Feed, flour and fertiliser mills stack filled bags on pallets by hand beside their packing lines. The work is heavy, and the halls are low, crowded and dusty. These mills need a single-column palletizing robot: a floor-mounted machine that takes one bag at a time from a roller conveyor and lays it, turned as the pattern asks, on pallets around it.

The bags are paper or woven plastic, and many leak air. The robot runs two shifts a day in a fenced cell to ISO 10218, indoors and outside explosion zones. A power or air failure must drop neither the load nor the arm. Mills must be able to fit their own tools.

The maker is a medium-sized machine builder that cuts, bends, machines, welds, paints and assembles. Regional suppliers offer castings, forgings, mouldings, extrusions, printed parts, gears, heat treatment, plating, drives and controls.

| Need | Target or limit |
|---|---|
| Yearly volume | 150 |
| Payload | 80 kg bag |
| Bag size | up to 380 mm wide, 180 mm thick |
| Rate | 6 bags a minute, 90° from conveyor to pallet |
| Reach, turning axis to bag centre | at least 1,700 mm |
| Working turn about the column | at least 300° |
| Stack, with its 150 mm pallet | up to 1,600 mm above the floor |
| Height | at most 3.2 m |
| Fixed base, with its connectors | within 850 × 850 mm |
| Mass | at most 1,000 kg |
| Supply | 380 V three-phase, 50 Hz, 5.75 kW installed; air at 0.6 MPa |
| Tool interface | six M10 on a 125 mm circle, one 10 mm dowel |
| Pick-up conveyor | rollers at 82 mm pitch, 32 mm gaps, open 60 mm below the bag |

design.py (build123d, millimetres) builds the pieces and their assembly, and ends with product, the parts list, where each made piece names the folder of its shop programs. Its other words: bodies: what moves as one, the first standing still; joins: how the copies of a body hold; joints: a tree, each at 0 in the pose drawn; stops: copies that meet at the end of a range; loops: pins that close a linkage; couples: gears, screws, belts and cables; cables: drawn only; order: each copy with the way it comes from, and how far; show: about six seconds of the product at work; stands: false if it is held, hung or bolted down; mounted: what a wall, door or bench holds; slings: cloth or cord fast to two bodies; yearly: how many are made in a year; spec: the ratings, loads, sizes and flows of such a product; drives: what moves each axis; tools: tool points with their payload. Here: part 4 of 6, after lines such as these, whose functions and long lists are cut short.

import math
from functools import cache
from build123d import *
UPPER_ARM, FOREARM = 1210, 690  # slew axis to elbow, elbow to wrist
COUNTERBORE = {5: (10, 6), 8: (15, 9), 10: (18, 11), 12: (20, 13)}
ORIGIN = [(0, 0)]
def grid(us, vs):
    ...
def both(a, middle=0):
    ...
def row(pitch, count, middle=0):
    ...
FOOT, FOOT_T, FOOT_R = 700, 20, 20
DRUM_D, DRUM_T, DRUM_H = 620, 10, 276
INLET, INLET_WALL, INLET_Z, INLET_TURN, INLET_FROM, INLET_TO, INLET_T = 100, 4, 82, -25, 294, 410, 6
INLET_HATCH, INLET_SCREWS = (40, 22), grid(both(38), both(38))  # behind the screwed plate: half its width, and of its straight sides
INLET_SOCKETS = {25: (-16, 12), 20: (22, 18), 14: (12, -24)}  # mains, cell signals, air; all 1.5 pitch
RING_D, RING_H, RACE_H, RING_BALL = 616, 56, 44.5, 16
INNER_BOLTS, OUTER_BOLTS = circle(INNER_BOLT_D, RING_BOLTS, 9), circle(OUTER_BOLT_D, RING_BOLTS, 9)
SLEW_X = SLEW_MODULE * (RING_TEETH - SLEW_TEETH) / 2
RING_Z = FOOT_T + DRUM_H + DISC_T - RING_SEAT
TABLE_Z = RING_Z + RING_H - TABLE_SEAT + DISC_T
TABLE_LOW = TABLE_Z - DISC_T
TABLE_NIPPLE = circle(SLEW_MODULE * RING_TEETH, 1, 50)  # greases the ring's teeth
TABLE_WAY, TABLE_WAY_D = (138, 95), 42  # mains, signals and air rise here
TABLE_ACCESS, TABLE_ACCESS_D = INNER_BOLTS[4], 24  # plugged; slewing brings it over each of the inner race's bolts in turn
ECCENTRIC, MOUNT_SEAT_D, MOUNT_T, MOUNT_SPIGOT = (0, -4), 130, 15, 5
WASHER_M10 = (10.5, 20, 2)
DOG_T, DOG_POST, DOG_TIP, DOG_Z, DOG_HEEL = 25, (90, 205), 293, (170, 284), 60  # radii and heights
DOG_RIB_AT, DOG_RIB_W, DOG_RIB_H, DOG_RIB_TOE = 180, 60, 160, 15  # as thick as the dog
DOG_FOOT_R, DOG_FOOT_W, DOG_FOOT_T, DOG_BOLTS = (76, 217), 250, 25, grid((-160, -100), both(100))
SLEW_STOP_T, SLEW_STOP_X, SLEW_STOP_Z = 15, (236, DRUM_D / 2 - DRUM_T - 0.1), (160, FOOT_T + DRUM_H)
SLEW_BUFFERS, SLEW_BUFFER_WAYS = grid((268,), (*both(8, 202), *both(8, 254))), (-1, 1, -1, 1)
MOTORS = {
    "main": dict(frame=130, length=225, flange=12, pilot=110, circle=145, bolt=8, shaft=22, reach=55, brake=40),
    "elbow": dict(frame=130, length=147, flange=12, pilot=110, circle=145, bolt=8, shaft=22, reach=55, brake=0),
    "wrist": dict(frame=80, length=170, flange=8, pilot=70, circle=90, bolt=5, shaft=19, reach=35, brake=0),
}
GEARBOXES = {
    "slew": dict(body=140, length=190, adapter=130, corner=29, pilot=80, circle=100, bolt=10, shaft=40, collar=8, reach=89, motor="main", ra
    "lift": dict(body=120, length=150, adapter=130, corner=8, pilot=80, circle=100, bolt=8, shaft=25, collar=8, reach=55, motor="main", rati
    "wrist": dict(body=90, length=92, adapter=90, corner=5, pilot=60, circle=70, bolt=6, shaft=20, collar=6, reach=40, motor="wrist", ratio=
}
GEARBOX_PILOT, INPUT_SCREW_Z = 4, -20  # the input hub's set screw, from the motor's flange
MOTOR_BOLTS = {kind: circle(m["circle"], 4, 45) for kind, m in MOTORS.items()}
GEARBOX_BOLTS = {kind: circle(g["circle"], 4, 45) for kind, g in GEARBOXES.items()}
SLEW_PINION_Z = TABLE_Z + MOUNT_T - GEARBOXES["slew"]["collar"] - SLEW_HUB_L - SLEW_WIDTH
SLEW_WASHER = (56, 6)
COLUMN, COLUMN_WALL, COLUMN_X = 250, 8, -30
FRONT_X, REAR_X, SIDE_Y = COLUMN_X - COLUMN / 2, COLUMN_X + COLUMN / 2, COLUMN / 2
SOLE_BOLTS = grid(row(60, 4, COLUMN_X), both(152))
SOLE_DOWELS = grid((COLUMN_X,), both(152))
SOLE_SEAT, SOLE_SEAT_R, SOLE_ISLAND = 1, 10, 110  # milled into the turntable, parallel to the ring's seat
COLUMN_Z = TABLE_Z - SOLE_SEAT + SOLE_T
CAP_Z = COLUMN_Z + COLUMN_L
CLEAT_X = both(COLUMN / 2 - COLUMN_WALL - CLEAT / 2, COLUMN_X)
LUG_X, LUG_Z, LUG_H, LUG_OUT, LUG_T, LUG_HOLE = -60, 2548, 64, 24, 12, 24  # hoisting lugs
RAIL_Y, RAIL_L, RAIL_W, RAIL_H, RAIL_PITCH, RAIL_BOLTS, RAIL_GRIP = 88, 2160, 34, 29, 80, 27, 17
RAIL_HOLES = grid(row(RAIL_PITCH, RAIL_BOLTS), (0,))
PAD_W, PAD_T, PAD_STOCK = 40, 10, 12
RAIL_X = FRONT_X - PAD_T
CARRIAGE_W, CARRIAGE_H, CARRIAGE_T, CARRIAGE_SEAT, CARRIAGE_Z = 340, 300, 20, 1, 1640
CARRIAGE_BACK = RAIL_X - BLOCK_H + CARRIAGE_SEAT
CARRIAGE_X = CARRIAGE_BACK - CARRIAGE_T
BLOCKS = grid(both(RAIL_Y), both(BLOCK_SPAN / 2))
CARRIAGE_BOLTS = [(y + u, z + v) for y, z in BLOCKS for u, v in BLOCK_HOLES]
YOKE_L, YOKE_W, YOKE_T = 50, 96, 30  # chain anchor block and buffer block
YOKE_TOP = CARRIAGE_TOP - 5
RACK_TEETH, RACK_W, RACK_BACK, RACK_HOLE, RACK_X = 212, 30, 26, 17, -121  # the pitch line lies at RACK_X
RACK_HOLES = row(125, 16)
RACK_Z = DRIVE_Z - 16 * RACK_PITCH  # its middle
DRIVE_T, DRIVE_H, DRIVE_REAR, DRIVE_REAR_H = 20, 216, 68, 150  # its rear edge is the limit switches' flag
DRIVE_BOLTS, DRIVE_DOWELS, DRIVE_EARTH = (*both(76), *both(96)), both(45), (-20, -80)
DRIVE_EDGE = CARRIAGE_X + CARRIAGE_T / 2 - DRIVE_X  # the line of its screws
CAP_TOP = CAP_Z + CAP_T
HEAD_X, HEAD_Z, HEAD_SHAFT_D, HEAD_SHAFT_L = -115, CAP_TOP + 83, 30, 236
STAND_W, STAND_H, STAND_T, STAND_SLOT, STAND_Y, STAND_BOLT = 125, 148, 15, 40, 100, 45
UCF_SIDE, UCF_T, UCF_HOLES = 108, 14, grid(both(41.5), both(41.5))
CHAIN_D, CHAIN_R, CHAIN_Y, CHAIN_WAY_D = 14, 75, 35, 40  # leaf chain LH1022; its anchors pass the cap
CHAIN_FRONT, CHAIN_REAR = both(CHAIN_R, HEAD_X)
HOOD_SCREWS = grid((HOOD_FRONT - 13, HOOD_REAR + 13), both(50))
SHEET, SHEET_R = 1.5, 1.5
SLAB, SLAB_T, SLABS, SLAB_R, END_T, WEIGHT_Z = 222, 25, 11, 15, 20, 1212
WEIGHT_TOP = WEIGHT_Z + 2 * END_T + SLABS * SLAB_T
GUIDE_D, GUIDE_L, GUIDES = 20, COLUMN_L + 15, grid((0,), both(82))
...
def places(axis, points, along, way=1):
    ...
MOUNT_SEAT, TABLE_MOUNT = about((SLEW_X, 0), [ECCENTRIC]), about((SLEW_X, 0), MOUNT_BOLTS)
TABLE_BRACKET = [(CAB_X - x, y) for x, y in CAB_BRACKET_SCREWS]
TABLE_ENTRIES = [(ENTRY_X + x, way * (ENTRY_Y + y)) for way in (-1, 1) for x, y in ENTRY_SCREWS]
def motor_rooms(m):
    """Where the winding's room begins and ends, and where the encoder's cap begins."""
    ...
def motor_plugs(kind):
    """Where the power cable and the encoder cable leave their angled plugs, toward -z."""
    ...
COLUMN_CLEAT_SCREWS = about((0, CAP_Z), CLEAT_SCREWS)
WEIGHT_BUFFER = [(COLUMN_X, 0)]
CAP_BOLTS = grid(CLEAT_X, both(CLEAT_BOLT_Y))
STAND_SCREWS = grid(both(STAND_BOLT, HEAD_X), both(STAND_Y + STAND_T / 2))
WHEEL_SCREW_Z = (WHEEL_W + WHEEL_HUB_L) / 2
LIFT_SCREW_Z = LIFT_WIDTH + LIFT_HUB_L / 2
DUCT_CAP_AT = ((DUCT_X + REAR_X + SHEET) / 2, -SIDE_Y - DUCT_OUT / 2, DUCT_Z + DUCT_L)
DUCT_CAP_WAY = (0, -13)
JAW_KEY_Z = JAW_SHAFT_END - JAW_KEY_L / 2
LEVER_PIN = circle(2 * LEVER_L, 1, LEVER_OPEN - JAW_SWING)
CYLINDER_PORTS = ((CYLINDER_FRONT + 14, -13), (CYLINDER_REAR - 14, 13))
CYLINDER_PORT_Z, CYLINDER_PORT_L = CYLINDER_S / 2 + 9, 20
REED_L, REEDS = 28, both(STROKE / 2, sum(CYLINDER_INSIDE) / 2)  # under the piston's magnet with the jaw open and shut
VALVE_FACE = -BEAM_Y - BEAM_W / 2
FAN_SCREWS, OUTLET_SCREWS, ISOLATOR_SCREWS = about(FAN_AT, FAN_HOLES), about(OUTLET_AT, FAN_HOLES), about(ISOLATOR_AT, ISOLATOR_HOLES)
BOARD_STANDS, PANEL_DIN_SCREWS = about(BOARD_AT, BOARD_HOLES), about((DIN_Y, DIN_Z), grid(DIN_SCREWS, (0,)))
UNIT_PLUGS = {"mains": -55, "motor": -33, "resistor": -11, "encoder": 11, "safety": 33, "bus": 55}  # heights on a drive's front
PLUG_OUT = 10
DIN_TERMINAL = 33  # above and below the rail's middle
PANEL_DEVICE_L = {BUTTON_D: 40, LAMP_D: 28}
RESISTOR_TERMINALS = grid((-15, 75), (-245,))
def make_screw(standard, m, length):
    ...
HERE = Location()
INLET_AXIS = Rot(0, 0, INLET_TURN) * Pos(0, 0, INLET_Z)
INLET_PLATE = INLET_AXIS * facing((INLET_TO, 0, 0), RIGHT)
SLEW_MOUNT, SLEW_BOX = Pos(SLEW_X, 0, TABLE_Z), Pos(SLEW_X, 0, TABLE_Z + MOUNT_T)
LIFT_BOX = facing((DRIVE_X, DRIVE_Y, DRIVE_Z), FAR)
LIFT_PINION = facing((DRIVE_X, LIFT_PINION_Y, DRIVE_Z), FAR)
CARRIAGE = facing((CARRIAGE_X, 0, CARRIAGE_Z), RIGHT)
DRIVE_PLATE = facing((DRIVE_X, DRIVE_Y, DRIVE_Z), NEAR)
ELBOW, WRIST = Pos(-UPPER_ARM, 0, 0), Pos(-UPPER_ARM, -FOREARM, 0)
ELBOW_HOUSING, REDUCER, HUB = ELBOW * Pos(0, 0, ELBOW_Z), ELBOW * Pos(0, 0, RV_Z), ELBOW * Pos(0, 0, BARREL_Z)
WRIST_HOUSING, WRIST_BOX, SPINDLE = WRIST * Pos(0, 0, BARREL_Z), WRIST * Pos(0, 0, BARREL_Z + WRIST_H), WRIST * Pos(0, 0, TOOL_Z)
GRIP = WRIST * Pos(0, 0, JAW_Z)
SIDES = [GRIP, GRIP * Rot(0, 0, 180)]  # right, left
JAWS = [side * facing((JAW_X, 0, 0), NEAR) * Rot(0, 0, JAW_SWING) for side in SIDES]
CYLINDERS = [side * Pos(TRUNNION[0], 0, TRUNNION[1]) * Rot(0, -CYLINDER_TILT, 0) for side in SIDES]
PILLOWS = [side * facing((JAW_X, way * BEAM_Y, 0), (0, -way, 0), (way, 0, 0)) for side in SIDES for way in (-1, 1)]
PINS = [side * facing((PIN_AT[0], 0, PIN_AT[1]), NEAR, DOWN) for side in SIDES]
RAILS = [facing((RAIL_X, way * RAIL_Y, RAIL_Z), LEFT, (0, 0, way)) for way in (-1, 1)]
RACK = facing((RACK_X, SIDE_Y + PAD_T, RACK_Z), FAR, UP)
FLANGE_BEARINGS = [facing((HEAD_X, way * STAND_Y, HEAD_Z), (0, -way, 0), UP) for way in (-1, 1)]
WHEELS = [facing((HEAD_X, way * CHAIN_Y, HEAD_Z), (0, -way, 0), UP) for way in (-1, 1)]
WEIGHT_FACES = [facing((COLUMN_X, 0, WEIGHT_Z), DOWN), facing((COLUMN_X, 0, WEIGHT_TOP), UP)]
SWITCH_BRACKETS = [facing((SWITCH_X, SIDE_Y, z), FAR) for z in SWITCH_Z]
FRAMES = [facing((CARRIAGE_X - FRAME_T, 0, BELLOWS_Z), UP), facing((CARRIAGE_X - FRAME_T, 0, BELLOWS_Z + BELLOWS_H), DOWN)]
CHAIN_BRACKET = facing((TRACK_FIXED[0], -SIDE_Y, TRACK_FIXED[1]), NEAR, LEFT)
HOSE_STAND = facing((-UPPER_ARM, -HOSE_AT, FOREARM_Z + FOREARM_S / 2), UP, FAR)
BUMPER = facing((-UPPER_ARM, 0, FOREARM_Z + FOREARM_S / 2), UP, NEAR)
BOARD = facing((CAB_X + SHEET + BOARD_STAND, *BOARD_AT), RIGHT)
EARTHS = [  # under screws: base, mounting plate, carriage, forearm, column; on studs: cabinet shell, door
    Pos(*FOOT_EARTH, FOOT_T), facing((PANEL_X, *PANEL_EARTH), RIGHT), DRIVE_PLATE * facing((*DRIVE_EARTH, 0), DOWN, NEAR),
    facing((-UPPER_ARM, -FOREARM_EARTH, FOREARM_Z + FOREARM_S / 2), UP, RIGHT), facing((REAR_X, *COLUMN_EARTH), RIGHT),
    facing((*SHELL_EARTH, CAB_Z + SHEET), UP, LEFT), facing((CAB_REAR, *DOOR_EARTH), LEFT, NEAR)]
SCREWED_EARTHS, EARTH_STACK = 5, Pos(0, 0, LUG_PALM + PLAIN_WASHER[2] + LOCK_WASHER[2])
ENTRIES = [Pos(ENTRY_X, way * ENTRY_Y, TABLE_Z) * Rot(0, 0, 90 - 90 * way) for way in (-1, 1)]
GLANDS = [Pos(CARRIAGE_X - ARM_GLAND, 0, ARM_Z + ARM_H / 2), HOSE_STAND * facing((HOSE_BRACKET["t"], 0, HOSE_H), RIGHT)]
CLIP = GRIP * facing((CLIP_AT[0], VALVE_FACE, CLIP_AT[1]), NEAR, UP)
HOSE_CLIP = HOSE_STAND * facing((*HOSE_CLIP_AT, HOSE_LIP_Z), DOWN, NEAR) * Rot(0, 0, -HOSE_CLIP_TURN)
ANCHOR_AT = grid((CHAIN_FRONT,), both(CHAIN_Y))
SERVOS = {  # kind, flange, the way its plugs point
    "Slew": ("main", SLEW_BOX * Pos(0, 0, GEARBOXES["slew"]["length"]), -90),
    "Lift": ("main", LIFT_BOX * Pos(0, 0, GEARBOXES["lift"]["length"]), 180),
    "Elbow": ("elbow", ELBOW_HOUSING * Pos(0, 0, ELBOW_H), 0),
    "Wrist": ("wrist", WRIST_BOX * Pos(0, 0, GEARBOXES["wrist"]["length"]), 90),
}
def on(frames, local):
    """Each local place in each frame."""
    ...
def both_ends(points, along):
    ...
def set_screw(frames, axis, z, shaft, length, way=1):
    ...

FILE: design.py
AT = {
    "Foot plate": [HERE],
    "Drum": [Pos(0, 0, FOOT_T) * Rot(0, 0, INLET_TURN)],
    "Base flange": [Pos(0, 0, FOOT_T + DRUM_H)],
    "Gusset": [Rot(0, 0, a) * facing((DRUM_D / 2, 0, FOOT_T), NEAR) for a in (45, 135, 225, 315)],
    "Inlet box": [INLET_AXIS * Pos(INLET_FROM, 0, 0)],
    "Inlet frame": [INLET_PLATE * Pos(0, 0, -INLET_T)],
    "Inlet plate": [INLET_PLATE],
    **{name: [INLET_PLATE * Pos(*at, INLET_T)] for name, at in zip(("Mains socket", "Signal socket", "Air coupling"), INLET_SOCKETS.values())},
    "Inner race": [Pos(0, 0, RING_Z)],
    "Outer race": [Pos(0, 0, RING_Z)],
    "Turntable": [Pos(0, 0, TABLE_LOW)],
    "Table plug": places("Z", [TABLE_ACCESS], TABLE_Z),
    "Slew dog": [facing((0, 0, 0), FAR, LEFT)],
    "Dog rib": [facing((-DOG_RIB_AT, way * DOG_T / 2, TABLE_LOW - DOG_FOOT_T), (way, 0, 0), (0, way, 0)) for way in (-1, 1)],
    "Dog foot": [Pos(0, 0, TABLE_LOW - DOG_FOOT_T)],
    "Slew stop": [facing((0, 0, 0), NEAR)],
    "Slew buffer": [p for at, way in zip(SLEW_BUFFERS, SLEW_BUFFER_WAYS) for p in places("Y", [at], way * SLEW_STOP_T / 2, way)],
    "Eccentric plate": [SLEW_MOUNT],
    "Eccentric washer": places("Z", TABLE_MOUNT, TABLE_Z + MOUNT_T),
    "Slew pinion": [Pos(SLEW_X, 0, SLEW_PINION_Z)],
    "Pinion washer": [facing((SLEW_X, 0, SLEW_PINION_Z), DOWN)],
    **{f"{axis} gearbox {part}": [place] for axis, place in (("Slew", SLEW_BOX), ("Lift", LIFT_BOX), ("Wrist", WRIST_BOX)) for part in ("case", "output", "input")},
    **{f"{axis} motor case": [place * Rot(0, 0, turn)] for axis, (_, place, turn) in SERVOS.items()},
    **{f"{axis} motor {part}": [place] for axis, (_, place, _) in SERVOS.items() for part in ("stator", "rotor")},
    **{f"{axis} motor brake": [SERVOS[axis][1]] for axis in ("Slew", "Lift")},
    **{f"{axis} motor encoder": [place * Pos(0, 0, motor_rooms(MOTORS[kind])[2])] for axis, (kind, place, _) in SERVOS.items()},
    "Column tube": [HERE],
    "Column sole": [Pos(0, 0, TABLE_Z - SOLE_SEAT)],
    "Cleat": [Pos(x, 0, CAP_Z) for x in CLEAT_X],
    "Hoisting lug": [facing((LUG_X, way * SIDE_Y, LUG_Z), RIGHT, (0, way, 0)) for way in (-1, 1)],
    "Rail pad": on(RAILS, [Pos(0, 0, -PAD_T)]),
    "Rack pad": [facing((RACK_X + RACK_HOLE, SIDE_Y, RACK_Z), FAR, UP)],
    "Rail": RAILS,
    "Rail block": [facing((RAIL_X, y, CARRIAGE_Z + z), LEFT, UP) for y, z in sorted(BLOCKS, key=lambda at: at[1])],
    "Rack": [RACK],
    "Low buffer": places("Z", LOW_BUFFERS, COLUMN_Z),
    "Buffer post": [facing((TOP_BUFFER_X, 0, CAP_Z), DOWN)],
    "Top buffer": [facing((TOP_BUFFER_X, 0, CAP_Z - POST_L), DOWN)],
    "Weight buffer": places("Z", WEIGHT_BUFFER, COLUMN_Z),
    "Switch bracket": SWITCH_BRACKETS,
    "Limit switch": on(SWITCH_BRACKETS, [facing((-SWITCH_OUT, 0, SWITCH_H), RIGHT)]),
    "Limit switch nut": on(SWITCH_BRACKETS, [facing((SWITCH_BRACKET["t"], 0, SWITCH_H), RIGHT)]),
    "Cap": [Pos(0, 0, CAP_Z)],
    "Bearing stand": [facing((HEAD_X, way * STAND_Y, HEAD_Z), (0, way, 0), (-way, 0, 0)) for way in (-1, 1)],
    "Flange bearing": FLANGE_BEARINGS,
    "Flange bearing ring": FLANGE_BEARINGS,
    "Bearing washer": on(FLANGE_BEARINGS, places("Z", UCF_HOLES, UCF_T)),
    "Head shaft": [facing((HEAD_X, 0, HEAD_Z), FAR)],
    "Chain wheel": WHEELS,
    "Hood": [Pos(0, 0, CAP_TOP)],

    "Weight end": on(WEIGHT_FACES, [Pos(0, 0, -END_T)]),
    "Weight slab": [Pos(COLUMN_X, 0, WEIGHT_Z + END_T + k * SLAB_T) for k in range(SLABS)],
    "Weight bush": on(WEIGHT_FACES, places("Z", GUIDES, 0)),
    "Tie rod": on(WEIGHT_FACES[1], places("Z", TIES, (TIE_L - WEIGHT_TOP + WEIGHT_Z) / 2)),
    "Tie nut": on(WEIGHT_FACES, places("Z", TIES, 0)),
    "Weight anchor": on(WEIGHT_FACES[1], places("Z", WEIGHT_ANCHORS, 0)),
    "Guide rod": places("Z", COLUMN_GUIDES, CAP_Z),
    "Carriage": [CARRIAGE],
    "Chain yoke": [Pos(CARRIAGE_BACK, 0, YOKE_TOP)],
    "Buffer block": [Pos(CARRIAGE_BACK, 0, BUFFER_BLOCK_Z)],
    "Carriage anchor": places("Z", ANCHOR_AT, YOKE_TOP + ANCHOR_TAKE_UP),
    "Jam nut": places("Z", ANCHOR_AT, YOKE_TOP),
    "Anchor nut": places("Z", ANCHOR_AT, YOKE_TOP - YOKE_T, -1),
    "Arm tube": [facing((CARRIAGE_X, 0, ARM_Z), UP, LEFT)],
    "Arm rib": [Pos(CARRIAGE_X - RIB_T / 2 * math.sin(math.radians(RIB_TURN)), way * RIB_Y, ARM_Z - ARM_H / 2) * Rot(0, 0, way * RIB_TURN) * facing((0, 0, 0), FAR, LEFT) for way in (-1, 1)],
    "Elbow stop": [ELBOW * Pos(0, 0, ARM_Z - ARM_H / 2 - BUMPER_H)],
    "Elbow bumper": [BUMPER],
    "Drive plate": [DRIVE_PLATE],
    "Drive dowel": on(DRIVE_PLATE, places("Z", grid((DRIVE_EDGE,), DRIVE_DOWELS), DRIVE_T - 15)),
    "Sole dowel": places("Z", SOLE_DOWELS, COLUMN_Z - 40),
    "Lift pinion": [LIFT_PINION],
    "Bellows": FRAMES[:1],
    "Bellows frame": FRAMES,
    "Duct": [HERE],
    "Duct cap": [Pos(*DUCT_CAP_AT)],
    "Insert": places("X", [(DUCT_CAP_AT[1], DUCT_CAP_AT[2] - DUCT_CAP_SPIGOT / 2)], REAR_X),
    "Cable chain": [Pos(TRACK_X, TRACK_Y, TRACK_Z)],
    "Tow plate": [facing((CARRIAGE_BACK, 0, 0), RIGHT)],
    "Chain bracket": [CHAIN_BRACKET],
    "Elbow housing": [ELBOW_HOUSING],
    **{f"Elbow reducer {part}": [REDUCER] for part in ("case", "output", "input")},
    "Elbow seal": [ELBOW_HOUSING * Pos(0, 0, 2)],
    "Elbow O-ring": [frame * Pos(0, 0, face - ORING_RECESS[1] / 2) for frame, face in ((ELBOW_HOUSING, ELBOW_H), (HUB, HUB_FACE))],
    "Grease nipple": [ELBOW_HOUSING * facing((0, ELBOW_D / 2, NIPPLE_Z), FAR), *places("Z", TABLE_NIPPLE, TABLE_Z)],
    "Nose housing": [ELBOW_HOUSING],
    "Sleeve": on(ELBOW_HOUSING, places("X", NOSE_SCREWS, -ELBOW_D / 2, -1)),
    "Elbow switch": [ELBOW * Pos(-NOSE_SWITCH_X, 0, FOREARM_Z + FOREARM_S / 2 + SWITCH_GAP)],
    "Elbow switch nut": on(ELBOW_HOUSING, [facing((-NOSE_SWITCH_X, 0, NOSE_Z), DOWN), Pos(-NOSE_SWITCH_X, 0, NOSE_Z + NOSE_FLOOR)]),
    "Elbow hub": [HUB],
    "Hub dowel": on(REDUCER, places("Z", RV_DOWEL, -12)),
    "Hub cover": [HUB],
    "Forearm tube": [facing((-UPPER_ARM, 0, FOREARM_Z), UP, NEAR)],
    "Hose bracket": [HOSE_STAND],
    "Wrist housing": [WRIST_HOUSING],
    "Wrist rim": [WRIST_HOUSING],
    "Wrist bearing outer": [WRIST_HOUSING],
    "Wrist bearing inner": [WRIST_HOUSING],
    "Wrist spindle": [SPINDLE],
    "Tool dowel": on(SPINDLE, places("Z", TOOL_DOWEL, -7)),
    "Gripper plate": [GRIP * Pos(0, 0, BEAM_TOP)],
    "Beam": [GRIP * Pos(0, y, UCP_H + BEAM_H / 2) for y in both(BEAM_Y)],
    "Upper slot nut": on(GRIP, places("Z", GRIP_BOLTS, BEAM_TOP)),
    "Lower slot nut": on(PILLOWS, places("Y", grid(both(UCP_BOLT), (0,)), UCP_H, -1)),
    "Front slot nut": on(GRIP, places("Y", [*VALVE_SCREWS, CLIP_AT], VALVE_FACE, -1)),
    "Pillow block": PILLOWS,
    "Pillow block washer": on(PILLOWS, places("Y", grid(both(UCP_BOLT), (0,)), UCP_H - UCP_BASE, -1)),
    "Pillow block ring": on(PILLOWS, [Rot(0, 0, -90)]),
    "Jaw shaft": JAWS,
    "Arm key": on(JAWS, both_ends(ORIGIN, JAW_KEY_Z)),
    "Lever key": JAWS,
    "Swing arm": on(JAWS, [Pos(0, 0, -JAW_Y - SWING_T), Pos(0, 0, JAW_Y)]),
    "Jaw washer": on(JAWS, both_ends(ORIGIN, JAW_Y + SWING_T)),
    "Jaw lever": JAWS,
    "Lever bush": on(JAWS, places("Z", LEVER_PIN, -LEVER_T / 2)),
    "Tine bar": on(JAWS, [Pos(*TINE_BAR_AT)]),
    "Side rod": on(JAWS, [Pos(*SIDE_ROD_AT)]),
    "Tine": on(JAWS, [Pos(*TINE_HEEL, z) for z in row(TINE_PITCH, TINES)]),
    "Cheek": SIDES,
    "Cheek nut": on(SIDES, places("Z", CHEEK_SCREWS, BEAM_TOP - CHEEK_T, -1)),
    "Trunnion bush": on(SIDES, places("Y", TRUNNION_SEATS, CHEEK_Y, -1)),
    **{f"Cylinder {part}": CYLINDERS for part in ("barrel", "cap", "rod")},
    "Clevis pin": PINS,
    "Pin clip": on(PINS, [Pos(0, 0, CLEVIS / 2 + 0.35) * Rot(0, 0, 180)]),
    "Valve": [GRIP],
    "Valve coils": [GRIP],
    "Cabinet bracket": [facing((CAB_X, 0, TABLE_Z), UP, LEFT)],
    "Cabinet shell": [HERE],
    "Button side": [facing((0, CAB_NEAR + SHEET, 0), NEAR)],
    "Fan side": [facing((0, CAB_FAR, 0), NEAR)],
    "Cabinet door": [facing((CAB_REAR, 0, 0), RIGHT)],
    "Door nut": places("X", DOOR_SCREWS, CAB_REAR - SHEET, -1),
    "Hinge pin": [Pos(*at) for at in HINGES],
    "Hinge socket": [Pos(*at) for at in HINGES],
    "Isolator": places("X", [ISOLATOR_AT], CAB_REAR),
    "Isolator handle": places("X", [ISOLATOR_AT], CAB_REAR + DOOR_T),
    "Outlet nut": places("X", OUTLET_SCREWS, CAB_REAR, -1),
    "Cover nut": places("Y", COVER_SIDE_SCREWS, CAB_NEAR + SHEET),
    "Mounting plate": [facing((CAB_X + SHEET, 0, 0), RIGHT)],
    **{kind.capitalize(): places("X", [at for other, *at in UNITS.values() if other == kind], PANEL_X) for kind in UNIT_SIZES},
    "DIN rail": places("X", [(DIN_Y, DIN_Z)], PANEL_X),
    **{kind.capitalize(): places("X", [(y, DIN_Z)], PANEL_X) for kind, (_, _, y) in DIN_UNITS.items()},
    "Relay board": [BOARD],
    "Board standoff": places("X", BOARD_STANDS, CAB_X + SHEET),
    "Push button": places("Y", BUTTONS, CAB_NEAR, -1),
    "Button nut": places("Y", BUTTONS, CAB_NEAR + SHEET) + places("Y", [STOP_AT], CAB_FAR - SHEET, -1),
    "Lamp": places("Y", LAMPS, CAB_NEAR, -1),
    "Lamp nut": places("Y", LAMPS, CAB_NEAR + SHEET),
    "Stop button": places("Y", [STOP_AT], CAB_FAR),
    "Fan": places("Y", [FAN_AT], CAB_FAR - SHEET, -1),
    "Fan filter": places("Y", [FAN_AT], CAB_FAR) + places("X", [OUTLET_AT], CAB_REAR + DOOR_T),
    "Cover side": [facing((0, -COVER_W / 2, 0), NEAR)],
    "Far cover side": [facing((0, COVER_W / 2 + SHEET, 0), NEAR)],
    "Cover top": [HERE],
    "Cover grommet": places("Y", [GROMMET_AT], -COVER_W / 2 - SHEET, -1),
    "Table grommet": places("Z", [TABLE_WAY], TABLE_Z),
    "Inlet grommet": places("Z", [(CARRIAGE_X - ARM_INLET[0], 0)], ARM_Z - ARM_H / 2, -1),
    "Outlet grommet": places("Z", [(CARRIAGE_X - ARM_OUTLET[0], 0)], ARM_Z + ARM_H / 2),
    **{name: [HERE] for name in WINDOWS},
    "Cable entry": ENTRIES,
    "Conduit gland": GLANDS,
    "Conduit clip": [CLIP, HOSE_CLIP],
    "Earth lug": EARTHS,
    "Earth washer": on(EARTHS, [Pos(0, 0, LUG_PALM)]),
    "Earth lock washer": on(EARTHS, [Pos(0, 0, LUG_PALM + PLAIN_WASHER[2])]),
    "Earth stud": [frame * Pos(0, 0, -t) for frame, t in zip(EARTHS[SCREWED_EARTHS:], (SHEET, DOOR_T))],
    "Earth nut": on(EARTHS[SCREWED_EARTHS:], [EARTH_STACK]),
    "Braking resistor": [Pos(0, 0, TABLE_Z)],
}

CAP_SCREW, BUTTON_SCREW, SET_SCREW = "ISO4762", "ISO7380", "ISO4026"
SCREWS = {  # standard, thread, length, places
    "Inlet screw": (BUTTON_SCREW, 5, 12, on(INLET_PLATE, places("Z", INLET_SCREWS, INLET_T))),
    "Inner race screw": (CAP_SCREW, 12, 50, places("Z", INNER_BOLTS, RING_Z + RACE_H - COUNTERBORE[12][1])),
    "Outer race screw": (CAP_SCREW, 12, 45, places("Z", OUTER_BOLTS, TABLE_Z)),
    "Dog screw": (CAP_SCREW, 16, 45, places("Z", DOG_BOLTS, TABLE_LOW - DOG_FOOT_T, -1)),
    "Slew gearbox screw": (CAP_SCREW, 10, 25, on(SLEW_MOUNT, places("Z", GEARBOX_BOLTS["slew"], COUNTERBORE[10][1] - MOUNT_SPIGOT, -1))),
    "Eccentric screw": (CAP_SCREW, 10, 35, on(AT["Eccentric washer"], [Pos(0, 0, WASHER_M10[2])])),
    "Pinion screw": (CAP_SCREW, 12, 30, places("Z", [(SLEW_X, 0)], SLEW_PINION_Z - SLEW_WASHER[1], -1)),
    **{f"{axis} motor screw": (CAP_SCREW, MOTORS[kind]["bolt"], 25 if MOTORS[kind]["bolt"] == 8 else 16, on(place, places("Z", MOTOR_BOLTS[kind], MOTORS[kind]["flange"])))
       for axis, (kind, place, _) in SERVOS.items()},
    **{f"{axis} input screw": (SET_SCREW, 5, 8, set_screw(place, "Y", RV_SCREW_Z if axis == "Elbow" else INPUT_SCREW_Z, MOTORS[kind]["shaft"], 8))
       for axis, (kind, place, _) in SERVOS.items()},
    "Sole screw": (CAP_SCREW, 16, 40, places("Z", SOLE_BOLTS, COLUMN_Z)),
    "Rail screw": (CAP_SCREW, 8, 25, on(RAILS, places("Z", RAIL_HOLES, RAIL_GRIP))),
    "Rack screw": (CAP_SCREW, 8, 30, on(RACK, places("Z", grid(RACK_HOLES, (RACK_HOLE,)), RACK_W - COUNTERBORE[8][1]))),
    "Switch bracket screw": (CAP_SCREW, 5, 12, on(SWITCH_BRACKETS, places("Z", SWITCH_SCREWS, SWITCH_BRACKET["t"]))),
    "Cap screw": (CAP_SCREW, 12, 40, places("Z", CAP_BOLTS, CAP_TOP)),
    "Cleat screw": (CAP_SCREW, 12, 30, places("X", COLUMN_CLEAT_SCREWS, FRONT_X, -1) + places("X", COLUMN_CLEAT_SCREWS, REAR_X)),
    "Post screw": (CAP_SCREW, 8, 35, places("Z", [(TOP_BUFFER_X, 0)], CAP_TOP)),
    "Guide rod screw": (CAP_SCREW, 10, 35, places("Z", COLUMN_GUIDES, CAP_TOP)),
    "Stand screw": (CAP_SCREW, 8, 25, places("Z", STAND_SCREWS, CAP_Z + COUNTERBORE[8][1], -1)),
    "Flange bearing screw": (CAP_SCREW, 10, 30, on(AT["Bearing washer"], [Pos(0, 0, WASHER_M10[2])])),
    "Head set screw": (SET_SCREW, 6, 8, set_screw(FLANGE_BEARINGS, "X", 35, HEAD_SHAFT_D, 8)),
    "Wheel set screw": (SET_SCREW, 8, 12, set_screw(WHEELS, "X", WHEEL_SCREW_Z, HEAD_SHAFT_D, 12)),
    "Hood screw": (BUTTON_SCREW, 5, 10, places("Z", HOOD_SCREWS, CAP_TOP + SHEET)),
    "Block screw": (CAP_SCREW, 8, 30, on(CARRIAGE, places("Z", CARRIAGE_BOLTS, 0, -1))),
    "Lift gearbox screw": (CAP_SCREW, 8, 25, on(DRIVE_PLATE, places("Z", GEARBOX_BOLTS["lift"], DRIVE_T - COUNTERBORE[8][1]))),
    "Drive plate screw": (CAP_SCREW, 10, 40, on(DRIVE_PLATE, places("Z", grid((DRIVE_EDGE,), DRIVE_BOLTS), 0, -1))),
    "Pinion set screw": (SET_SCREW, 6, 10, set_screw(LIFT_PINION, "Y", LIFT_SCREW_Z, GEARBOXES["lift"]["shaft"], 10)),
    "Frame screw": (BUTTON_SCREW, 5, 12, on(FRAMES, places("X", grid(both(FRAME_SCREW_Y), (-2 * FRAME_T - FRAME_SCREW_Z,)), 0, -1))),
    "Duct screw": (BUTTON_SCREW, 5, 10, places("Y", DUCT_SIDE_SCREWS, -SIDE_Y - SHEET, -1) + places("X", DUCT_REAR_SCREWS, REAR_X + SHEET)),
    "Duct cap screw": (BUTTON_SCREW, 4, 8, places("X", [(DUCT_CAP_AT[1], DUCT_CAP_AT[2] - DUCT_CAP_SPIGOT / 2)], REAR_X + SHEET)),
    "Tow plate screw": (CAP_SCREW, 8, 30, places("X", TOW_SCREWS, CARRIAGE_X, -1)),
    "Chain bracket screw": (CAP_SCREW, 6, 12, on(CHAIN_BRACKET, places("Z", TRACK_BRACKET_SCREWS, TRACK_BRACKET["t"]))),
    "Cable chain screw": (BUTTON_SCREW, 6, 10, [p for x, z in (TRACK_MOVING, TRACK_FIXED) for p in places("X", [(TRACK_Y + y, z) for y in TRACK_SCREWS], x + 3)]),
    "Reducer screw": (CAP_SCREW, 8, 40, on(REDUCER, places("Z", RV_BOLTS, RV_FLANGE_Z, -1))),
    "Grease plug": (BUTTON_SCREW, 6, 8, on(ELBOW_HOUSING, places("Y", [(0, GREASE_OUT_Z)], ELBOW_D / 2))),
    "Nose screw": (CAP_SCREW, 6, 60, on(ELBOW_HOUSING, places("X", NOSE_SCREWS, -ELBOW_D / 2 - SLEEVE_L, -1))),
    "Hub screw": (CAP_SCREW, 12, 50, on(HUB, places("Z", RV_OUTPUT_BOLTS, HUB_H - 1, -1))),
    "Hub cover screw": (BUTTON_SCREW, 4, 10, on(HUB, places("Z", HUB_COVER_SCREWS, -HUB_COVER_T, -1))),
    "Hose bracket screw": (CAP_SCREW, 5, 10, on(HOSE_STAND, places("Z", HOSE_SCREWS, HOSE_BRACKET["t"]))),
    "Wrist gearbox screw": (CAP_SCREW, 6, 20, on(WRIST_HOUSING, places("Z", GEARBOX_BOLTS["wrist"], WRIST_H - WRIST_TOP, -1))),
    "Wrist bearing screw": (CAP_SCREW, 5, 25, on(WRIST_HOUSING, places("Z", ROLLER_OUTER_BOLTS, COUNTERBORE[5][1], -1))),
    "Spindle screw": (CAP_SCREW, 5, 35, on(SPINDLE, places("Z", ROLLER_INNER_BOLTS, COUNTERBORE[5][1], -1))),
    "Clamp screw": (CAP_SCREW, 8, 25, on(SPINDLE, places("X", CLAMP_SCREWS, CLAMP_SEAT))),
    "Wrist plug": (SET_SCREW, 10, 10, on(WRIST_HOUSING, places("X", CLAMP_KEY_HOLES, BARREL_D / 2 - 4))),
    "Bumper screw": (CAP_SCREW, 8, 10, on(BUMPER, places("Z", BUMPER_SCREWS, BUMPER_H - COUNTERBORE[8][1]))),
    "Tool screw": (CAP_SCREW, 10, 20, on(SPINDLE, places("Z", TOOL_BOLTS, -GRIP_T, -1))),
    "Beam screw": (CAP_SCREW, 8, 20, on(GRIP, places("Z", GRIP_BOLTS, BEAM_TOP + GRIP_T))),
    "Cheek screw": (CAP_SCREW, 8, 25, on(SIDES, places("Z", CHEEK_SCREWS, BEAM_TOP + GRIP_T))),
    "Pillow block screw": (CAP_SCREW, 8, 30, on(AT["Pillow block washer"], [Pos(0, 0, UCP_WASHER[2])])),
    "Ring set screw": (SET_SCREW, 6, 8, set_screw(AT["Pillow block ring"], "X", 19, JAW_SHAFT_D, 8)),
    "Lever set screw": (SET_SCREW, 6, 12, set_screw(JAWS, "Y", 0, JAW_SHAFT_D, 12, -1)),
    "Shaft end screw": (CAP_SCREW, 8, 20, on(JAWS, both_ends(ORIGIN, JAW_Y + SWING_T + JAW_WASHER[1]))),
    "Swing arm screw": (CAP_SCREW, 8, 30, on(JAWS, both_ends([*TINE_BAR_SCREWS, SIDE_ROD_AT], JAW_Y + SWING_T))),
    "Tine screw": (BUTTON_SCREW, 6, 25, on(AT["Tine"], places("X", grid(TINE_SCREWS, (0,)), 0))),
    "Cylinder screw": (CAP_SCREW, 5, 35, on(CYLINDERS, places("X", CYLINDER_SCREWS, CYLINDER_REAR - COUNTERBORE[5][1]))),
    "Valve screw": (CAP_SCREW, 5, 60, on(GRIP, places("Y", VALVE_SCREWS, VALVE_FACE - VALVE_OUT, -1))),
    "Clip screw": (BUTTON_SCREW, 5, 12, on([CLIP, HOSE_CLIP], [Pos(0, 0, CLIP_BASE)])),
    "Entry screw": (CAP_SCREW, 5, 12, places("Z", TABLE_ENTRIES, TABLE_Z + ENTRY_FOOT[1])),
    "Bracket screw": (CAP_SCREW, 10, 25, places("Z", TABLE_BRACKET, TABLE_Z + CAB_BRACKET["t"])),
    "Cabinet screw": (CAP_SCREW, 5, 12, places("X", CAB_BOLTS, CAB_X - CAB_BRACKET["t"], -1)),
    "Unit screw": (CAP_SCREW, 5, 8, places("X", UNIT_SCREWS, PANEL_X + 3)),
    "DIN rail screw": (BUTTON_SCREW, 5, 6, places("X", PANEL_DIN_SCREWS, PANEL_X + 1)),
    "Board screw": (BUTTON_SCREW, 3, 8, on(BOARD, places("Z", BOARD_HOLES, BOARD_T))),
    "Fan screw": (BUTTON_SCREW, 4, 20, places("Y", FAN_SCREWS, CAB_FAR + FILTER_T)),
    "Outlet screw": (BUTTON_SCREW, 4, 16, places("X", OUTLET_SCREWS, CAB_REAR + DOOR_T + FILTER_T)),
    "Isolator screw": (BUTTON_SCREW, 4, 12, places("X", ISOLATOR_SCREWS, CAB_REAR + DOOR_T + 4)),
    "Door screw": (BUTTON_SCREW, 4, 8, places("X", DOOR_SCREWS, CAB_REAR + DOOR_T)),
    "Cover screw": (BUTTON_SCREW, 5, 8, places("Y", COVER_SIDE_SCREWS, CAB_NEAR - SHEET, -1) + places("X", COVER_LIP_SCREWS, REAR_X + SHEET)),
    "Earth screw": (BUTTON_SCREW, 5, 8, on(EARTHS[:SCREWED_EARTHS], [EARTH_STACK])),
    "Resistor screw": (CAP_SCREW, 6, 16, places("Z", RESISTOR_SCREWS, TABLE_Z + 4)),
}
AT.update({name: screw[3] for name, screw in SCREWS.items()})


def copies(name, piece):
    return [place * piece for place in AT[name]]


def screws(name):
    return copies(name, make_screw(*SCREWS[name][:3]))


# ======== Cables, tubes and chains
BEND = 3.6  # bend radius, in diameters


def spot(frame, at):
    return (frame * Pos(*at)).position


def way_of(frame, way):
    return spot(frame, way) - frame.position


def through(body, points, shift=(0, 0, 0)):
    return [[body, list(Vector(at) + Vector(shift)), list(Vector(way).normalized())] for at, way in points]


def run(body, d, corners):
    """A cable that runs straight from corner to corner and rounds each."""
    corners = [Vector(c) for c in corners]
    ways = [(b - a).normalized() for a, b in zip(corners, corners[1:])]
    points = [(corners[0], ways[0])]
    for corner, before, after in zip(corners[1:], ways, ways[1:]):
        back = BEND * d * math.tan(math.radians(before.get_angle(after)) / 2)
        points += [(corner - before * back, before), (corner + after * back, after)]
    return through(body, points + [(corners[-1], ways[-1])])


def cable(d, points, finish="black rubber"):
    return {"d": d, "finish": finish, "through": points}


def unit_plug(unit, plug):
    kind, y, z = UNITS[unit]
    return (PANEL_X + UNIT_SIZES[kind][1] + PLUG_OUT, y, z + UNIT_PLUGS[plug])


def din_terminal(unit, way, across=0):
    return (PANEL_X + DIN_UNITS[unit][1] - 16, DIN_UNITS[unit][2] + across, DIN_Z + way * DIN_TERMINAL)


def motor_plug(axis, k):
    kind, place, turn = SERVOS[axis]
    return spot(place * Rot(0, 0, turn), motor_plugs(kind)[k])


LOOM_X, DIN_LOOM_X = 552, 470  # the wiring's planes in the cabinet


def loom(end, x=LOOM_X):
    return [end, (x, end[1], end[2])]


def jumper(d, a, b, finish="blue plastic"):
    x = DIN_LOOM_X if max(a[2], b[2]) <= DIN_Z + DIN_TERMINAL else LOOM_X
    return cable(d, run("column", d, loom(a, x) + loom(b, x)[::-1]), finish)


def from_socket(socket, length, across=0):
    start = spot(INLET_PLATE, (INLET_SOCKETS[socket][0] + across, INLET_SOCKETS[socket][1], -6))
    return [start, start + way_of(INLET_PLATE, DOWN) * length]


# One slack turn in the drum winds and unwinds as the column slews: its radius, and angle, height and slope along it
DRUM_LOOP_R, DRUM_LOOP = 190, ((10, 75, -0.2), (90, 36, 0), (180, 36, 0), (270, 65, 0.2), (345, 160, 0.6))


def from_base(d, start, shift, corners):
    """Once round the drum under the dog, up through the turntable, and over the slew motor."""
    x, y = TABLE_WAY[0] + shift[0], TABLE_WAY[1] + shift[1]
    over = COVER_TOP - 36
    loop = [(spot(Rot(0, 0, a), (DRUM_LOOP_R + shift[0], 0, z - shift[1] / 2)), way_of(Rot(0, 0, a), (0, 1, slope))) for a, z, slope in DRUM_LOOP]
    return run("base", d, start) + through("base", loop) + run("column", d, [(x, y, TABLE_LOW - 20), (x, y, over), (*corners[0][:2], over), *corners])


def from_inlet(d, socket, shift, corners):
    return from_base(d, from_socket(socket, INLET_TO - INLET_FROM), shift, corners)


ARM_HOLE_X = (CARRIAGE_X - ARM_INLET[0], CARRIAGE_X - ARM_OUTLET[0])
CARRIAGE_CONDUIT = [((-188, -190, 1735), (-0.85, 0, 0.5)), ((-246, -190, 1742), (-1, 0, -0.25)), ((-322, -180, 1640), (0, 0.1, -1)), ((-319, -172, 1572), (0.05, 0.1, -1)),
                    ((-312, -86, 1490), FAR), ((ARM_HOLE_X[0], 0, 1576), UP), ((ARM_HOLE_X[0], 0, ARM_Z - ARM_H / 2 - 4), UP)]
# The elbow's conduit stands in a free loop, long enough to pass round the motor when the forearm folds to the far side
ELBOW_CONDUIT = [(spot(GLANDS[0], (0, 0, 10)), UP), (spot(GLANDS[0], (0, 0, GLAND_L + 2)), UP), ((-972, 25, 1898), (0.75, 0.25, 0.6)), ((-845, 15, 1942), (0.9, -0.4, -0.1)),
                 ((-766, -140, 1848), (-0.05, -0.85, -0.45)), ((-830, -270, 1772), (-0.8, -0.45, -0.3))]

FOREARM_CONDUIT = [((-1142, -290, 1728), (-0.8, -0.6, -0.15)), (spot(GLANDS[1], (0, 0, GLAND_L + 2)), NEAR), (spot(GLANDS[1], (0, 0, 10)), NEAR)]
# The wrist's conduit hangs in a free loop round the motor, long enough to wind on by 130 degrees and to unwind by 230
WRIST_CONDUIT = [*[(spot(HOSE_CLIP, (0, along, CLIP_H)), way_of(HOSE_CLIP, FAR)) for along in (-8, 8)], ((-1143, -745, 1742), (0.1, -0.9, 0.1)),
                 ((-1168, -960, 1762), (-0.65, -0.85, -0.1)), ((-1306, -995, 1682), (-0.55, 0.35, -0.8)), ((-1406, -935, 1538), (-0.05, 0, -0.9)), ((-1394, -935, 1494), (0.4, 0, -0.6))]
GRIPPER_CONDUIT = [(spot(CLIP, (0, along, CLIP_H)), RIGHT) for along in (8, -8)]


def lane(k, thick):
    """Lane k of the thick or the thin row: in the cover, in the duct, and its radius in the cable chain."""
    return dict(y=-77 - 10 * k, window=630 if thick else 615, drop=278 if thick else 292, low=(THICK_ROW if thick else THIN_ROW)[0],
                duct=(84 if thick else 73, -146 - 9.5 * k), radius=TRACK_R + (-6 if thick else 6))


def to_carriage(d, k, thick, shift, start):
    """Along the cover's floor, up the duct, and round the cable chain; start gives the way to the lane's drop."""
    n = lane(k, thick)
    (x, y), r, top = n["duct"], n["radius"], DUCT_WINDOW[1][0] + (45 if thick else 32)
    fixed = [(n["drop"], n["y"], n["low"]), (215, n["y"], n["low"]), (148, y, n["low"]), (x, y, n["low"]), (x, y, top), (TRACK_X + r, y, top), (TRACK_X + r, y, TRACK_Z)]
    return (start(fixed) + through("column", [((TRACK_X, y, TRACK_Z - r), LEFT), ((TRACK_X - r, y, TRACK_Z), UP)])
            + through("carriage", [((TRACK_X - TRACK_R, -184, TRACK_MOVING[1] - 8), UP), (CARRIAGE_CONDUIT[0][0], (-0.65, 0, 0.8)), *CARRIAGE_CONDUIT[1:5]], (*shift, 0)))


def from_cabinet(d, k, thick, shift, plug):
    n = lane(k, thick)
    return to_carriage(d, k, thick, shift, lambda rest: run("column", d, loom(plug) + [(LOOM_X, n["y"], n["window"]), (n["drop"], n["y"], n["window"])] + rest))


def along_arm(d, shift, x, corners):
    """Up between the ribs into the arm, along it, and out through its top at x."""
    root, y, z = ARM_HOLE_X[0] + shift[0], shift[1], ARM_Z + 2 * shift[0]
    return through("carriage", CARRIAGE_CONDUIT[5:6], (*shift, 0)) + run("carriage", d, [(root, y, ARM_Z - ARM_H / 2), (root, y, z), (x, y, z), *corners])


def to_forearm(d, shift):
    x = GLANDS[0].position.X + shift[0]
    return along_arm(d, shift, x, [(x, shift[1], ARM_Z + ARM_H / 2)]) + through("carriage", ELBOW_CONDUIT[1:], (*shift, 0)) + through("forearm", FOREARM_CONDUIT, (*shift, 0))


def to_gripper(shift):
    return through("forearm", WRIST_CONDUIT, (*shift, 0)) + through("gripper", GRIPPER_CONDUIT, (0, shift[1], shift[0]))


def motor_cables(k, plug):
    """The power cables (k = 0, with the brakes' cores) or the encoder cables (k = 1) of the four motors."""
    slew, lift, elbow, wrist = (motor_plug(axis, k) for axis in SERVOS)
    d, thick = ((9, 9, 8, 7), True) if k == 0 else ((6, 6, 6, 6), False)
    shifts = ((6, -4), (-6, 3), (2, 6)) if k == 0 else ((0, -8), (-6, -5), (7, 3))
    window, drop_x, drop_z = 672 + 20 * k, ARM_HOLE_X[1] - 4 + 9 * k, ELBOW_Z + ELBOW_H + 12 + 14 * k
    hose_z = GLANDS[1].position.Z
    return [
        cable(d[0], run("column", d[0], loom(unit_plug("slew", plug)) + [(LOOM_X, slew.Y, window), (slew.X, slew.Y, window), slew])),
        cable(d[1], from_cabinet(d[1], 0, thick, shifts[0], unit_plug("lift", plug))
              + through("carriage", [((-305, 20, 1496), (0.1, 1, 0.2)), ((lift.X - 35, 170, 1615), (0.2, 0.7, 0.65)), ((lift.X, 320, lift.Z), FAR), (lift, FAR)])),
        cable(d[2], from_cabinet(d[2], 1, thick, shifts[1], unit_plug("elbow", plug))
              + along_arm(d[2], shifts[1], drop_x, [(drop_x, shifts[1][1], drop_z), (elbow.X, 0, drop_z), elbow])),
        cable(d[3], from_cabinet(d[3], 2, thick, shifts[2], unit_plug("wrist", plug)) + to_forearm(d[3], shifts[2])
              + run("forearm", d[3], [(wrist.X, -HOSE_AT - 30, hose_z), (wrist.X, wrist.Y, hose_z), wrist])),
    ]


def air_tube(k):
    """From the valve on the front beam to port k % 2 of cylinder k // 2."""
    side, frame, (y, z) = 1 - 2 * (k // 2), CYLINDERS[k // 2], VALVE_OUTLETS[k]
    port_x, port_y = CYLINDER_PORTS[k % 2]
    port = spot(frame, (port_x - CYLINDER_PORT_L, port_y, CYLINDER_PORT_Z))
    over = spot(frame, (CYLINDER_FRONT - 42, port_y, CYLINDER_PORT_Z))
    x, lane_y, rise_x = 100 - 10 * (k % 2), -100 - 11 * k, side * (148 - 10 * (k % 2))
    corners = [(VALVE_W / 2 + 14, y, z), (x, y, z), (x, y, -36), (45 - 11 * k, lane_y, -36), (45 - 11 * k, lane_y, 75), (rise_x, lane_y, 75), (rise_x, -62, 130)]
    points = run("gripper", 8, [spot(GRIP, c) for c in corners] + [over, port])
    return cable(8, points[:-2] + [[f"{('right', 'left')[k // 2]} cylinder", *p[1:]] for p in points[-2:]], "#2848b0 plastic")


def reed_lead(k, x):
    """From the switch at x on cylinder k to the valve's junction."""
    side, frame, under = 1 - 2 * k, CYLINDERS[k], -CYLINDER_S / 2
    tail = [(x - REED_L / 2, 0, under - 2), (x - REED_L / 2 - 8, 0, under - 9), (-45, 0, under - 9)]
    corners = [(side * 200, -70, 34), (side * 60, -150, 26), (side * 12, -170, -4), (side * 12, VALVE_FACE - 24, -4), (side * 12, VALVE_FACE - 24, VALVE_Z[0] - 44)]
    points = run("gripper", 3, [spot(frame, c) for c in tail] + [spot(GRIP, c) for c in corners])
    return cable(3, [[f"{('right', 'left')[k]} cylinder", *p[1:]] for p in points[:4]] + points[4:])


def panel_lead(device, d, k):
    (x, z), end = device, unit_plug("controller", "motor" if d == BUTTON_D else "resistor")
    back, y = CAB_NEAR + PANEL_DEVICE_L[d], end[1] + 5 + 2 * (k % 12)
    return cable(2, run("column", 2, [(x - 2, back, z), (x - 2, y, z), (492, y, z), (472, y, end[2]), (end[0], y, end[2])]), "red plastic")


def common_leads(devices, d, end):
    """The second lead of the buttons or of the lamps: from the supply, and on from each to the next."""
    back = CAB_NEAR + PANEL_DEVICE_L[d]
    tails = [[(x + 2, back, z), (x + 2, back + 12, z)] for x, z in devices]
    first = [end, (tails[0][0][0], *end[1:]), tails[0][0]]
    return [cable(2, run("column", 2, corners), "blue plastic") for corners in (first, *[a + b[::-1] for a, b in zip(tails, tails[1:])])]


def earth(k, out):
    """From an earth lug's barrel, that far on."""
    return [spot(EARTHS[k], (18, 0, 3)), spot(EARTHS[k], (18 + out, 0, 3))]


def earth_wires():
    """From the mains socket to every member that the mains or a motor could make live."""
    base, panel, carriage, forearm, column, shell, door = (earth(k, 24) for k in range(len(EARTHS)))
    hose_z = GLANDS[1].position.Z
    under_arm = [((-300, 25, 1496), FAR), ((-268, 160, 1505), (0.5, 0.85, 0.15)), ((carriage[1].X - 35, 197, 1525), (0.9, 0, 0.4)), (carriage[0], UP)]
    back = [(at, -Vector(way)) for at, way in under_arm[:0:-1]] + [((-306, 40, 1505), (0, -0.8, 0.6))]
    to_cabinet = [(292, -82, 706), (540, -82, 706), (540, -82, 560), *loom(din_terminal("terminals", 1), 540)[::-1]]
    return [cable(4, points, "green plastic") for points in (
        run("base", 4, from_socket(25, 150, 8) + [base[1] + Vector(20, 0, 0), base[0]]),
        from_base(4, base, (-3, 12), to_cabinet),
        run("column", 4, [*panel, (LOOM_X, panel[1].Y, panel[1].Z), *loom(din_terminal("terminals", 1, -12))[::-1]]),
        run("column", 4, [*column, column[1] + Vector(50, 0, 0), (292, -74, column[1].Z), (292, -74, 700), (LOOM_X, -74, 700), (LOOM_X, panel[1].Y, panel[1].Z), *panel[::-1]]),
        run("column", 4, [*shell, *loom(din_terminal("terminals", -1, -12), DIN_LOOM_X)[::-1]]),
        run("column", 4, [*door, (570, 130, 310), (510, 140, 300), *loom(din_terminal("terminals", -1, -18), DIN_LOOM_X)[::-1]]),
        from_cabinet(4, 1.5, False, (3, 8), tuple(panel[1])) + through("carriage", under_arm),
        through("carriage", back) + to_forearm(4, (-8, 0)) + run("forearm", 4, [(-UPPER_ARM - 8, -HOSE_AT - 6, hose_z), (-UPPER_ARM - 8, -FOREARM_EARTH, hose_z), (forearm[1].X, -FOREARM_EARTH, 1680), *forearm[::-1]]))]


def board_lead(d, plug, end):
    start = tuple(spot(BOARD, (*plug, BOARD_T + 8)))
    return cable(d, run("column", d, [start, (LOOM_X, *start[1:]), *loom(end)[::-1]]), "blue plastic")


LOW_SWITCH_END, TOP_SWITCH_END = (spot(place, (0, 0, SWITCH_L)) for place in AT["Limit switch"])
DUCT_WAY = (DUCT_CAP_AT[0] + DUCT_CAP_WAY[0], DUCT_CAP_AT[1] + DUCT_CAP_WAY[1])
NOSE_X, NOSE_LEAD_Z = -UPPER_ARM - NOSE_SWITCH_X, ELBOW_Z + 72
INPUTS = unit_plug("controller", "encoder")
RESISTOR_PLUG = (*RESISTOR_TERMINALS[1], TABLE_Z + RESISTOR_Z[1] + 5)
ISOLATOR_IN, ISOLATOR_OUT = ((CAB_REAR - ISOLATOR_L, ISOLATOR_AT[0], z) for z in both(-14, ISOLATOR_AT[1]))

# Rails
#   3 x 380 V 50 Hz, 16 A: mains socket -> 5 x 2.5 mm2 -> lockable isolator 25 A -> breaker C16 -> contactor 25 A -> the four drives; breaker -> 24 V supply. 5.75 kW draw 10 A.
#   Earth, 6 mm2: base, column, mounting plate, cabinet shell, door, carriage and forearm.
#   24 V 4 A, of which 3.4 A are drawn: supply -> controller, fan and safety relay; safety relay's delayed contacts -> relay board (fuse 3.15 A) and the drives' safe-torque-off inputs.
#   Air 0.6 MPa, from the cell's filter regulator: air coupling -> 8 mm tube through duct, cable chain and conduits -> check valve and valve -> both cylinders.
# Loads
#   Slew and lift motors 2 kW, 5.5 A, 16.5 A peak: large drives (8.4 A, 21 A peak), 4 x 1.5 + 2 x 0.75 mm2; their brakes, 24 V 0.8 A at most, on relays K1 and K2,
#   which each drive's own brake output switches; a 33 V suppressor ends the coil's current at once.
#   Elbow motor 1 kW, 3 A, 9 A peak, and wrist motor 750 W, 2.2 A, 6.6 A peak: small drives (3.5 A, 11 A peak), 4 x 1 and 4 x 0.75 mm2.
#   Encoders: 5 V and data from their drives, three screened pairs. Braking resistor: the lift drive, on the drives' common DC link; its cut-out trips that drive.
#   Valve coils, 24 V 0.12 A each, on relays K3 and K4, and four reed switches (each jaw open, and shut) on controller inputs: the gripper cable.
#   Limit switches: controller inputs; while one is covered, the lift is held to 250 mm/s toward that end. Elbow switch, push buttons, lamps and the cell's signals: controller inputs and outputs.
#   Fan, 24 V 0.4 A: 70 m3/h through both mats take 300 W away at 12 K, and keep the cabinet under filtered air.
#   Stop button, in series with the cell's own stop buttons, gates and light curtains: two channels to the safety relay, stop category 1. Its instant contacts have all four axes ramped to rest;
#   0.6 s later it opens both safe-torque-off channels of every drive, lets both brakes fall in, and drops the contactor, whose mirror contact it checks before a restart.
#   In a power cut the brakes fall in at once, and elbow and wrist stop by their drives' short-circuit brakes. The robot runs only inside a fenced cell (ISO 10218).
CABLES = [
    *[cable(CHAIN_D, through("carriage", [((CHAIN_FRONT, y, YOKE_TOP + ANCHOR_TAKE_UP + ANCHOR_H - 6), UP)])
            + through("column", [((HEAD_X - CHAIN_R * math.cos(a), y, HEAD_Z + CHAIN_R * math.sin(a)), (math.sin(a), 0, math.cos(a))) for a in (k * math.pi / 4 for k in range(5))])
            + through("counterweight", [((CHAIN_REAR, y, WEIGHT_TOP + ANCHOR_H - 6), DOWN)]), "blackened steel") for y in both(CHAIN_Y)],
    cable(CONDUIT_D["carriage"], through("carriage", CARRIAGE_CONDUIT), "black plastic"),
    cable(CONDUIT_D["elbow"], through("carriage", ELBOW_CONDUIT) + through("forearm", FOREARM_CONDUIT), "black plastic"),
    cable(CONDUIT_D["wrist"], to_gripper((0, 0)), "black plastic"),
    cable(14, from_inlet(14, 25, (-8, 0), [(272, -96, 714), (440, -96, 714), (440, *ISOLATOR_IN[1:]), ISOLATOR_IN])),
    cable(7, run("column", 7, [ISOLATOR_OUT, (522, *ISOLATOR_OUT[1:]), (522, 192, 520), *loom(din_terminal("breaker", 1), 522)[::-1]]), "black plastic"),
    cable(8, from_inlet(8, 20, (8, 8), [(285, -72, 718), (LOOM_X, -72, 718), *loom(unit_plug("controller", "bus"))[::-1]])),
    cable(8, to_carriage(8, 3, True, (-3, 0), lambda rest: from_inlet(8, 14, (8, -8), rest)) + to_forearm(8, (-3, 0)) + to_gripper((-3, 0))
          + through("gripper", [(spot(GRIP, (-VALVE_W / 2 - 16, *VALVE_INLET)), RIGHT)]), "#2848b0 plastic"),
    *motor_cables(0, "motor"),
    *motor_cables(1, "encoder"),
    cable(6, from_cabinet(6, 3, False, (4, -2), INPUTS) + to_forearm(6, (4, -2)) + to_gripper((4, -2))
          + through("gripper", [(spot(GRIP, (-VALVE_W / 2 - 22, VALVE_FACE - 37, VALVE_Z[0] - 17)), RIGHT)])),
    cable(4, from_cabinet(4, 0.5, False, (-3, 8), INPUTS)
          + along_arm(4, (-3, 8), ARM_HOLE_X[1], [(ARM_HOLE_X[1], 8, 1785), (-1090, 75, 1785), (-UPPER_ARM + 40, 118, NOSE_LEAD_Z), (-UPPER_ARM - 50, 118, NOSE_LEAD_Z), (NOSE_X, 70, NOSE_LEAD_Z),
                                                 (NOSE_X, 0, NOSE_LEAD_Z), spot(AT["Elbow switch"][0], (0, 0, SWITCH_L))])),
    cable(4, run("column", 4, loom(INPUTS) + [(LOOM_X, -68, 650), (300, -68, 650), (300, 100, 650), (300, 100, THIN_ROW[0]), (205, 100, THIN_ROW[0]), (150, 148, THIN_ROW[0]),
                                             (70, 135, 470), (70, 135, LOW_SWITCH_END.Z), (20, LOW_SWITCH_END.Y, LOW_SWITCH_END.Z), LOW_SWITCH_END])),
    cable(4, run("column", 4, loom(INPUTS) + [(LOOM_X, -70, 645), (266, -70, 645), (266, -102, THIN_ROW[0]), (215, -102, THIN_ROW[0]), (180, -138, THIN_ROW[0]), (150, -134, 450), (88, -134, 450), (88, -134, 2440), (*DUCT_WAY, 2520),
                                             (*DUCT_WAY, CAP_TOP + 24), (DUCT_WAY[0], -135, CAP_TOP + 24), (100, -105, CAP_TOP + 3), (100, TOP_SWITCH_END.Y, CAP_TOP + 3),
                                             (100, TOP_SWITCH_END.Y, TOP_SWITCH_END.Z), TOP_SWITCH_END])),
    cable(9, run("column", 9, loom(unit_plug("lift", "resistor")) + [(LOOM_X, -70, 657), (270, -70, 657), (270, -70, GROMMET_AT[1]), (GROMMET_AT[0], -70, GROMMET_AT[1]), (GROMMET_AT[0], -COVER_W / 2 - 4, GROMMET_AT[1])])
          + through("column", [((202, -158, 820), (0.1, 0, -1)), ((238, -170, 630), (0.02, -0.1, -1)), ((195, -215, 510), (-0.8, -0.3, -0.5)),
                               (Vector(RESISTOR_PLUG) + Vector(14, 0, 0), (-1, 0, -0.1))]), "#dcd8c0 plastic"),
    *[air_tube(k) for k in range(4)],
    *[reed_lead(k, x) for k in range(2) for x in REEDS],
    jumper(7, din_terminal("breaker", -1), din_terminal("contactor", 1), "black plastic"),
    jumper(6, din_terminal("breaker", -1, 15), din_terminal("supply", -1), "black plastic"),
    *earth_wires(),
    *[jumper(6, din_terminal("contactor", -1, 4 * k - 6), unit_plug(unit, "mains"), "black plastic") for k, unit in enumerate(("slew", "lift", "elbow", "wrist"))],
    *[jumper(4, unit_plug(a, "bus"), unit_plug(b, "bus"), "grey plastic") for a, b in (("controller", "wrist"), ("wrist", "elbow"), ("elbow", "lift"), ("lift", "slew"))],
    *[jumper(5, unit_plug(a, "resistor"), unit_plug(b, "resistor"), "black plastic") for a, b in (("wrist", "elbow"), ("elbow", "lift"), ("lift", "slew"))],
    jumper(4, unit_plug("controller", "safety"), din_terminal("safety relay", 1, -6), "yellow plastic"),
    jumper(4, din_terminal("supply", 1), unit_plug("controller", "mains")),
    jumper(4, din_terminal("supply", 1, 10), din_terminal("safety relay", -1)),
    jumper(3, din_terminal("safety relay", 1), din_terminal("contactor", 1, 8)),
    jumper(3, din_terminal("safety relay", -1, -12), din_terminal("contactor", -1, 16), "yellow plastic"),  # mirror contact
    *[jumper(4, din_terminal("safety relay", 1, 20 - 3 * k), unit_plug(unit, "safety"), "yellow plastic") for k, unit in enumerate(("wrist", "elbow", "lift", "slew"))],  # safe torque off
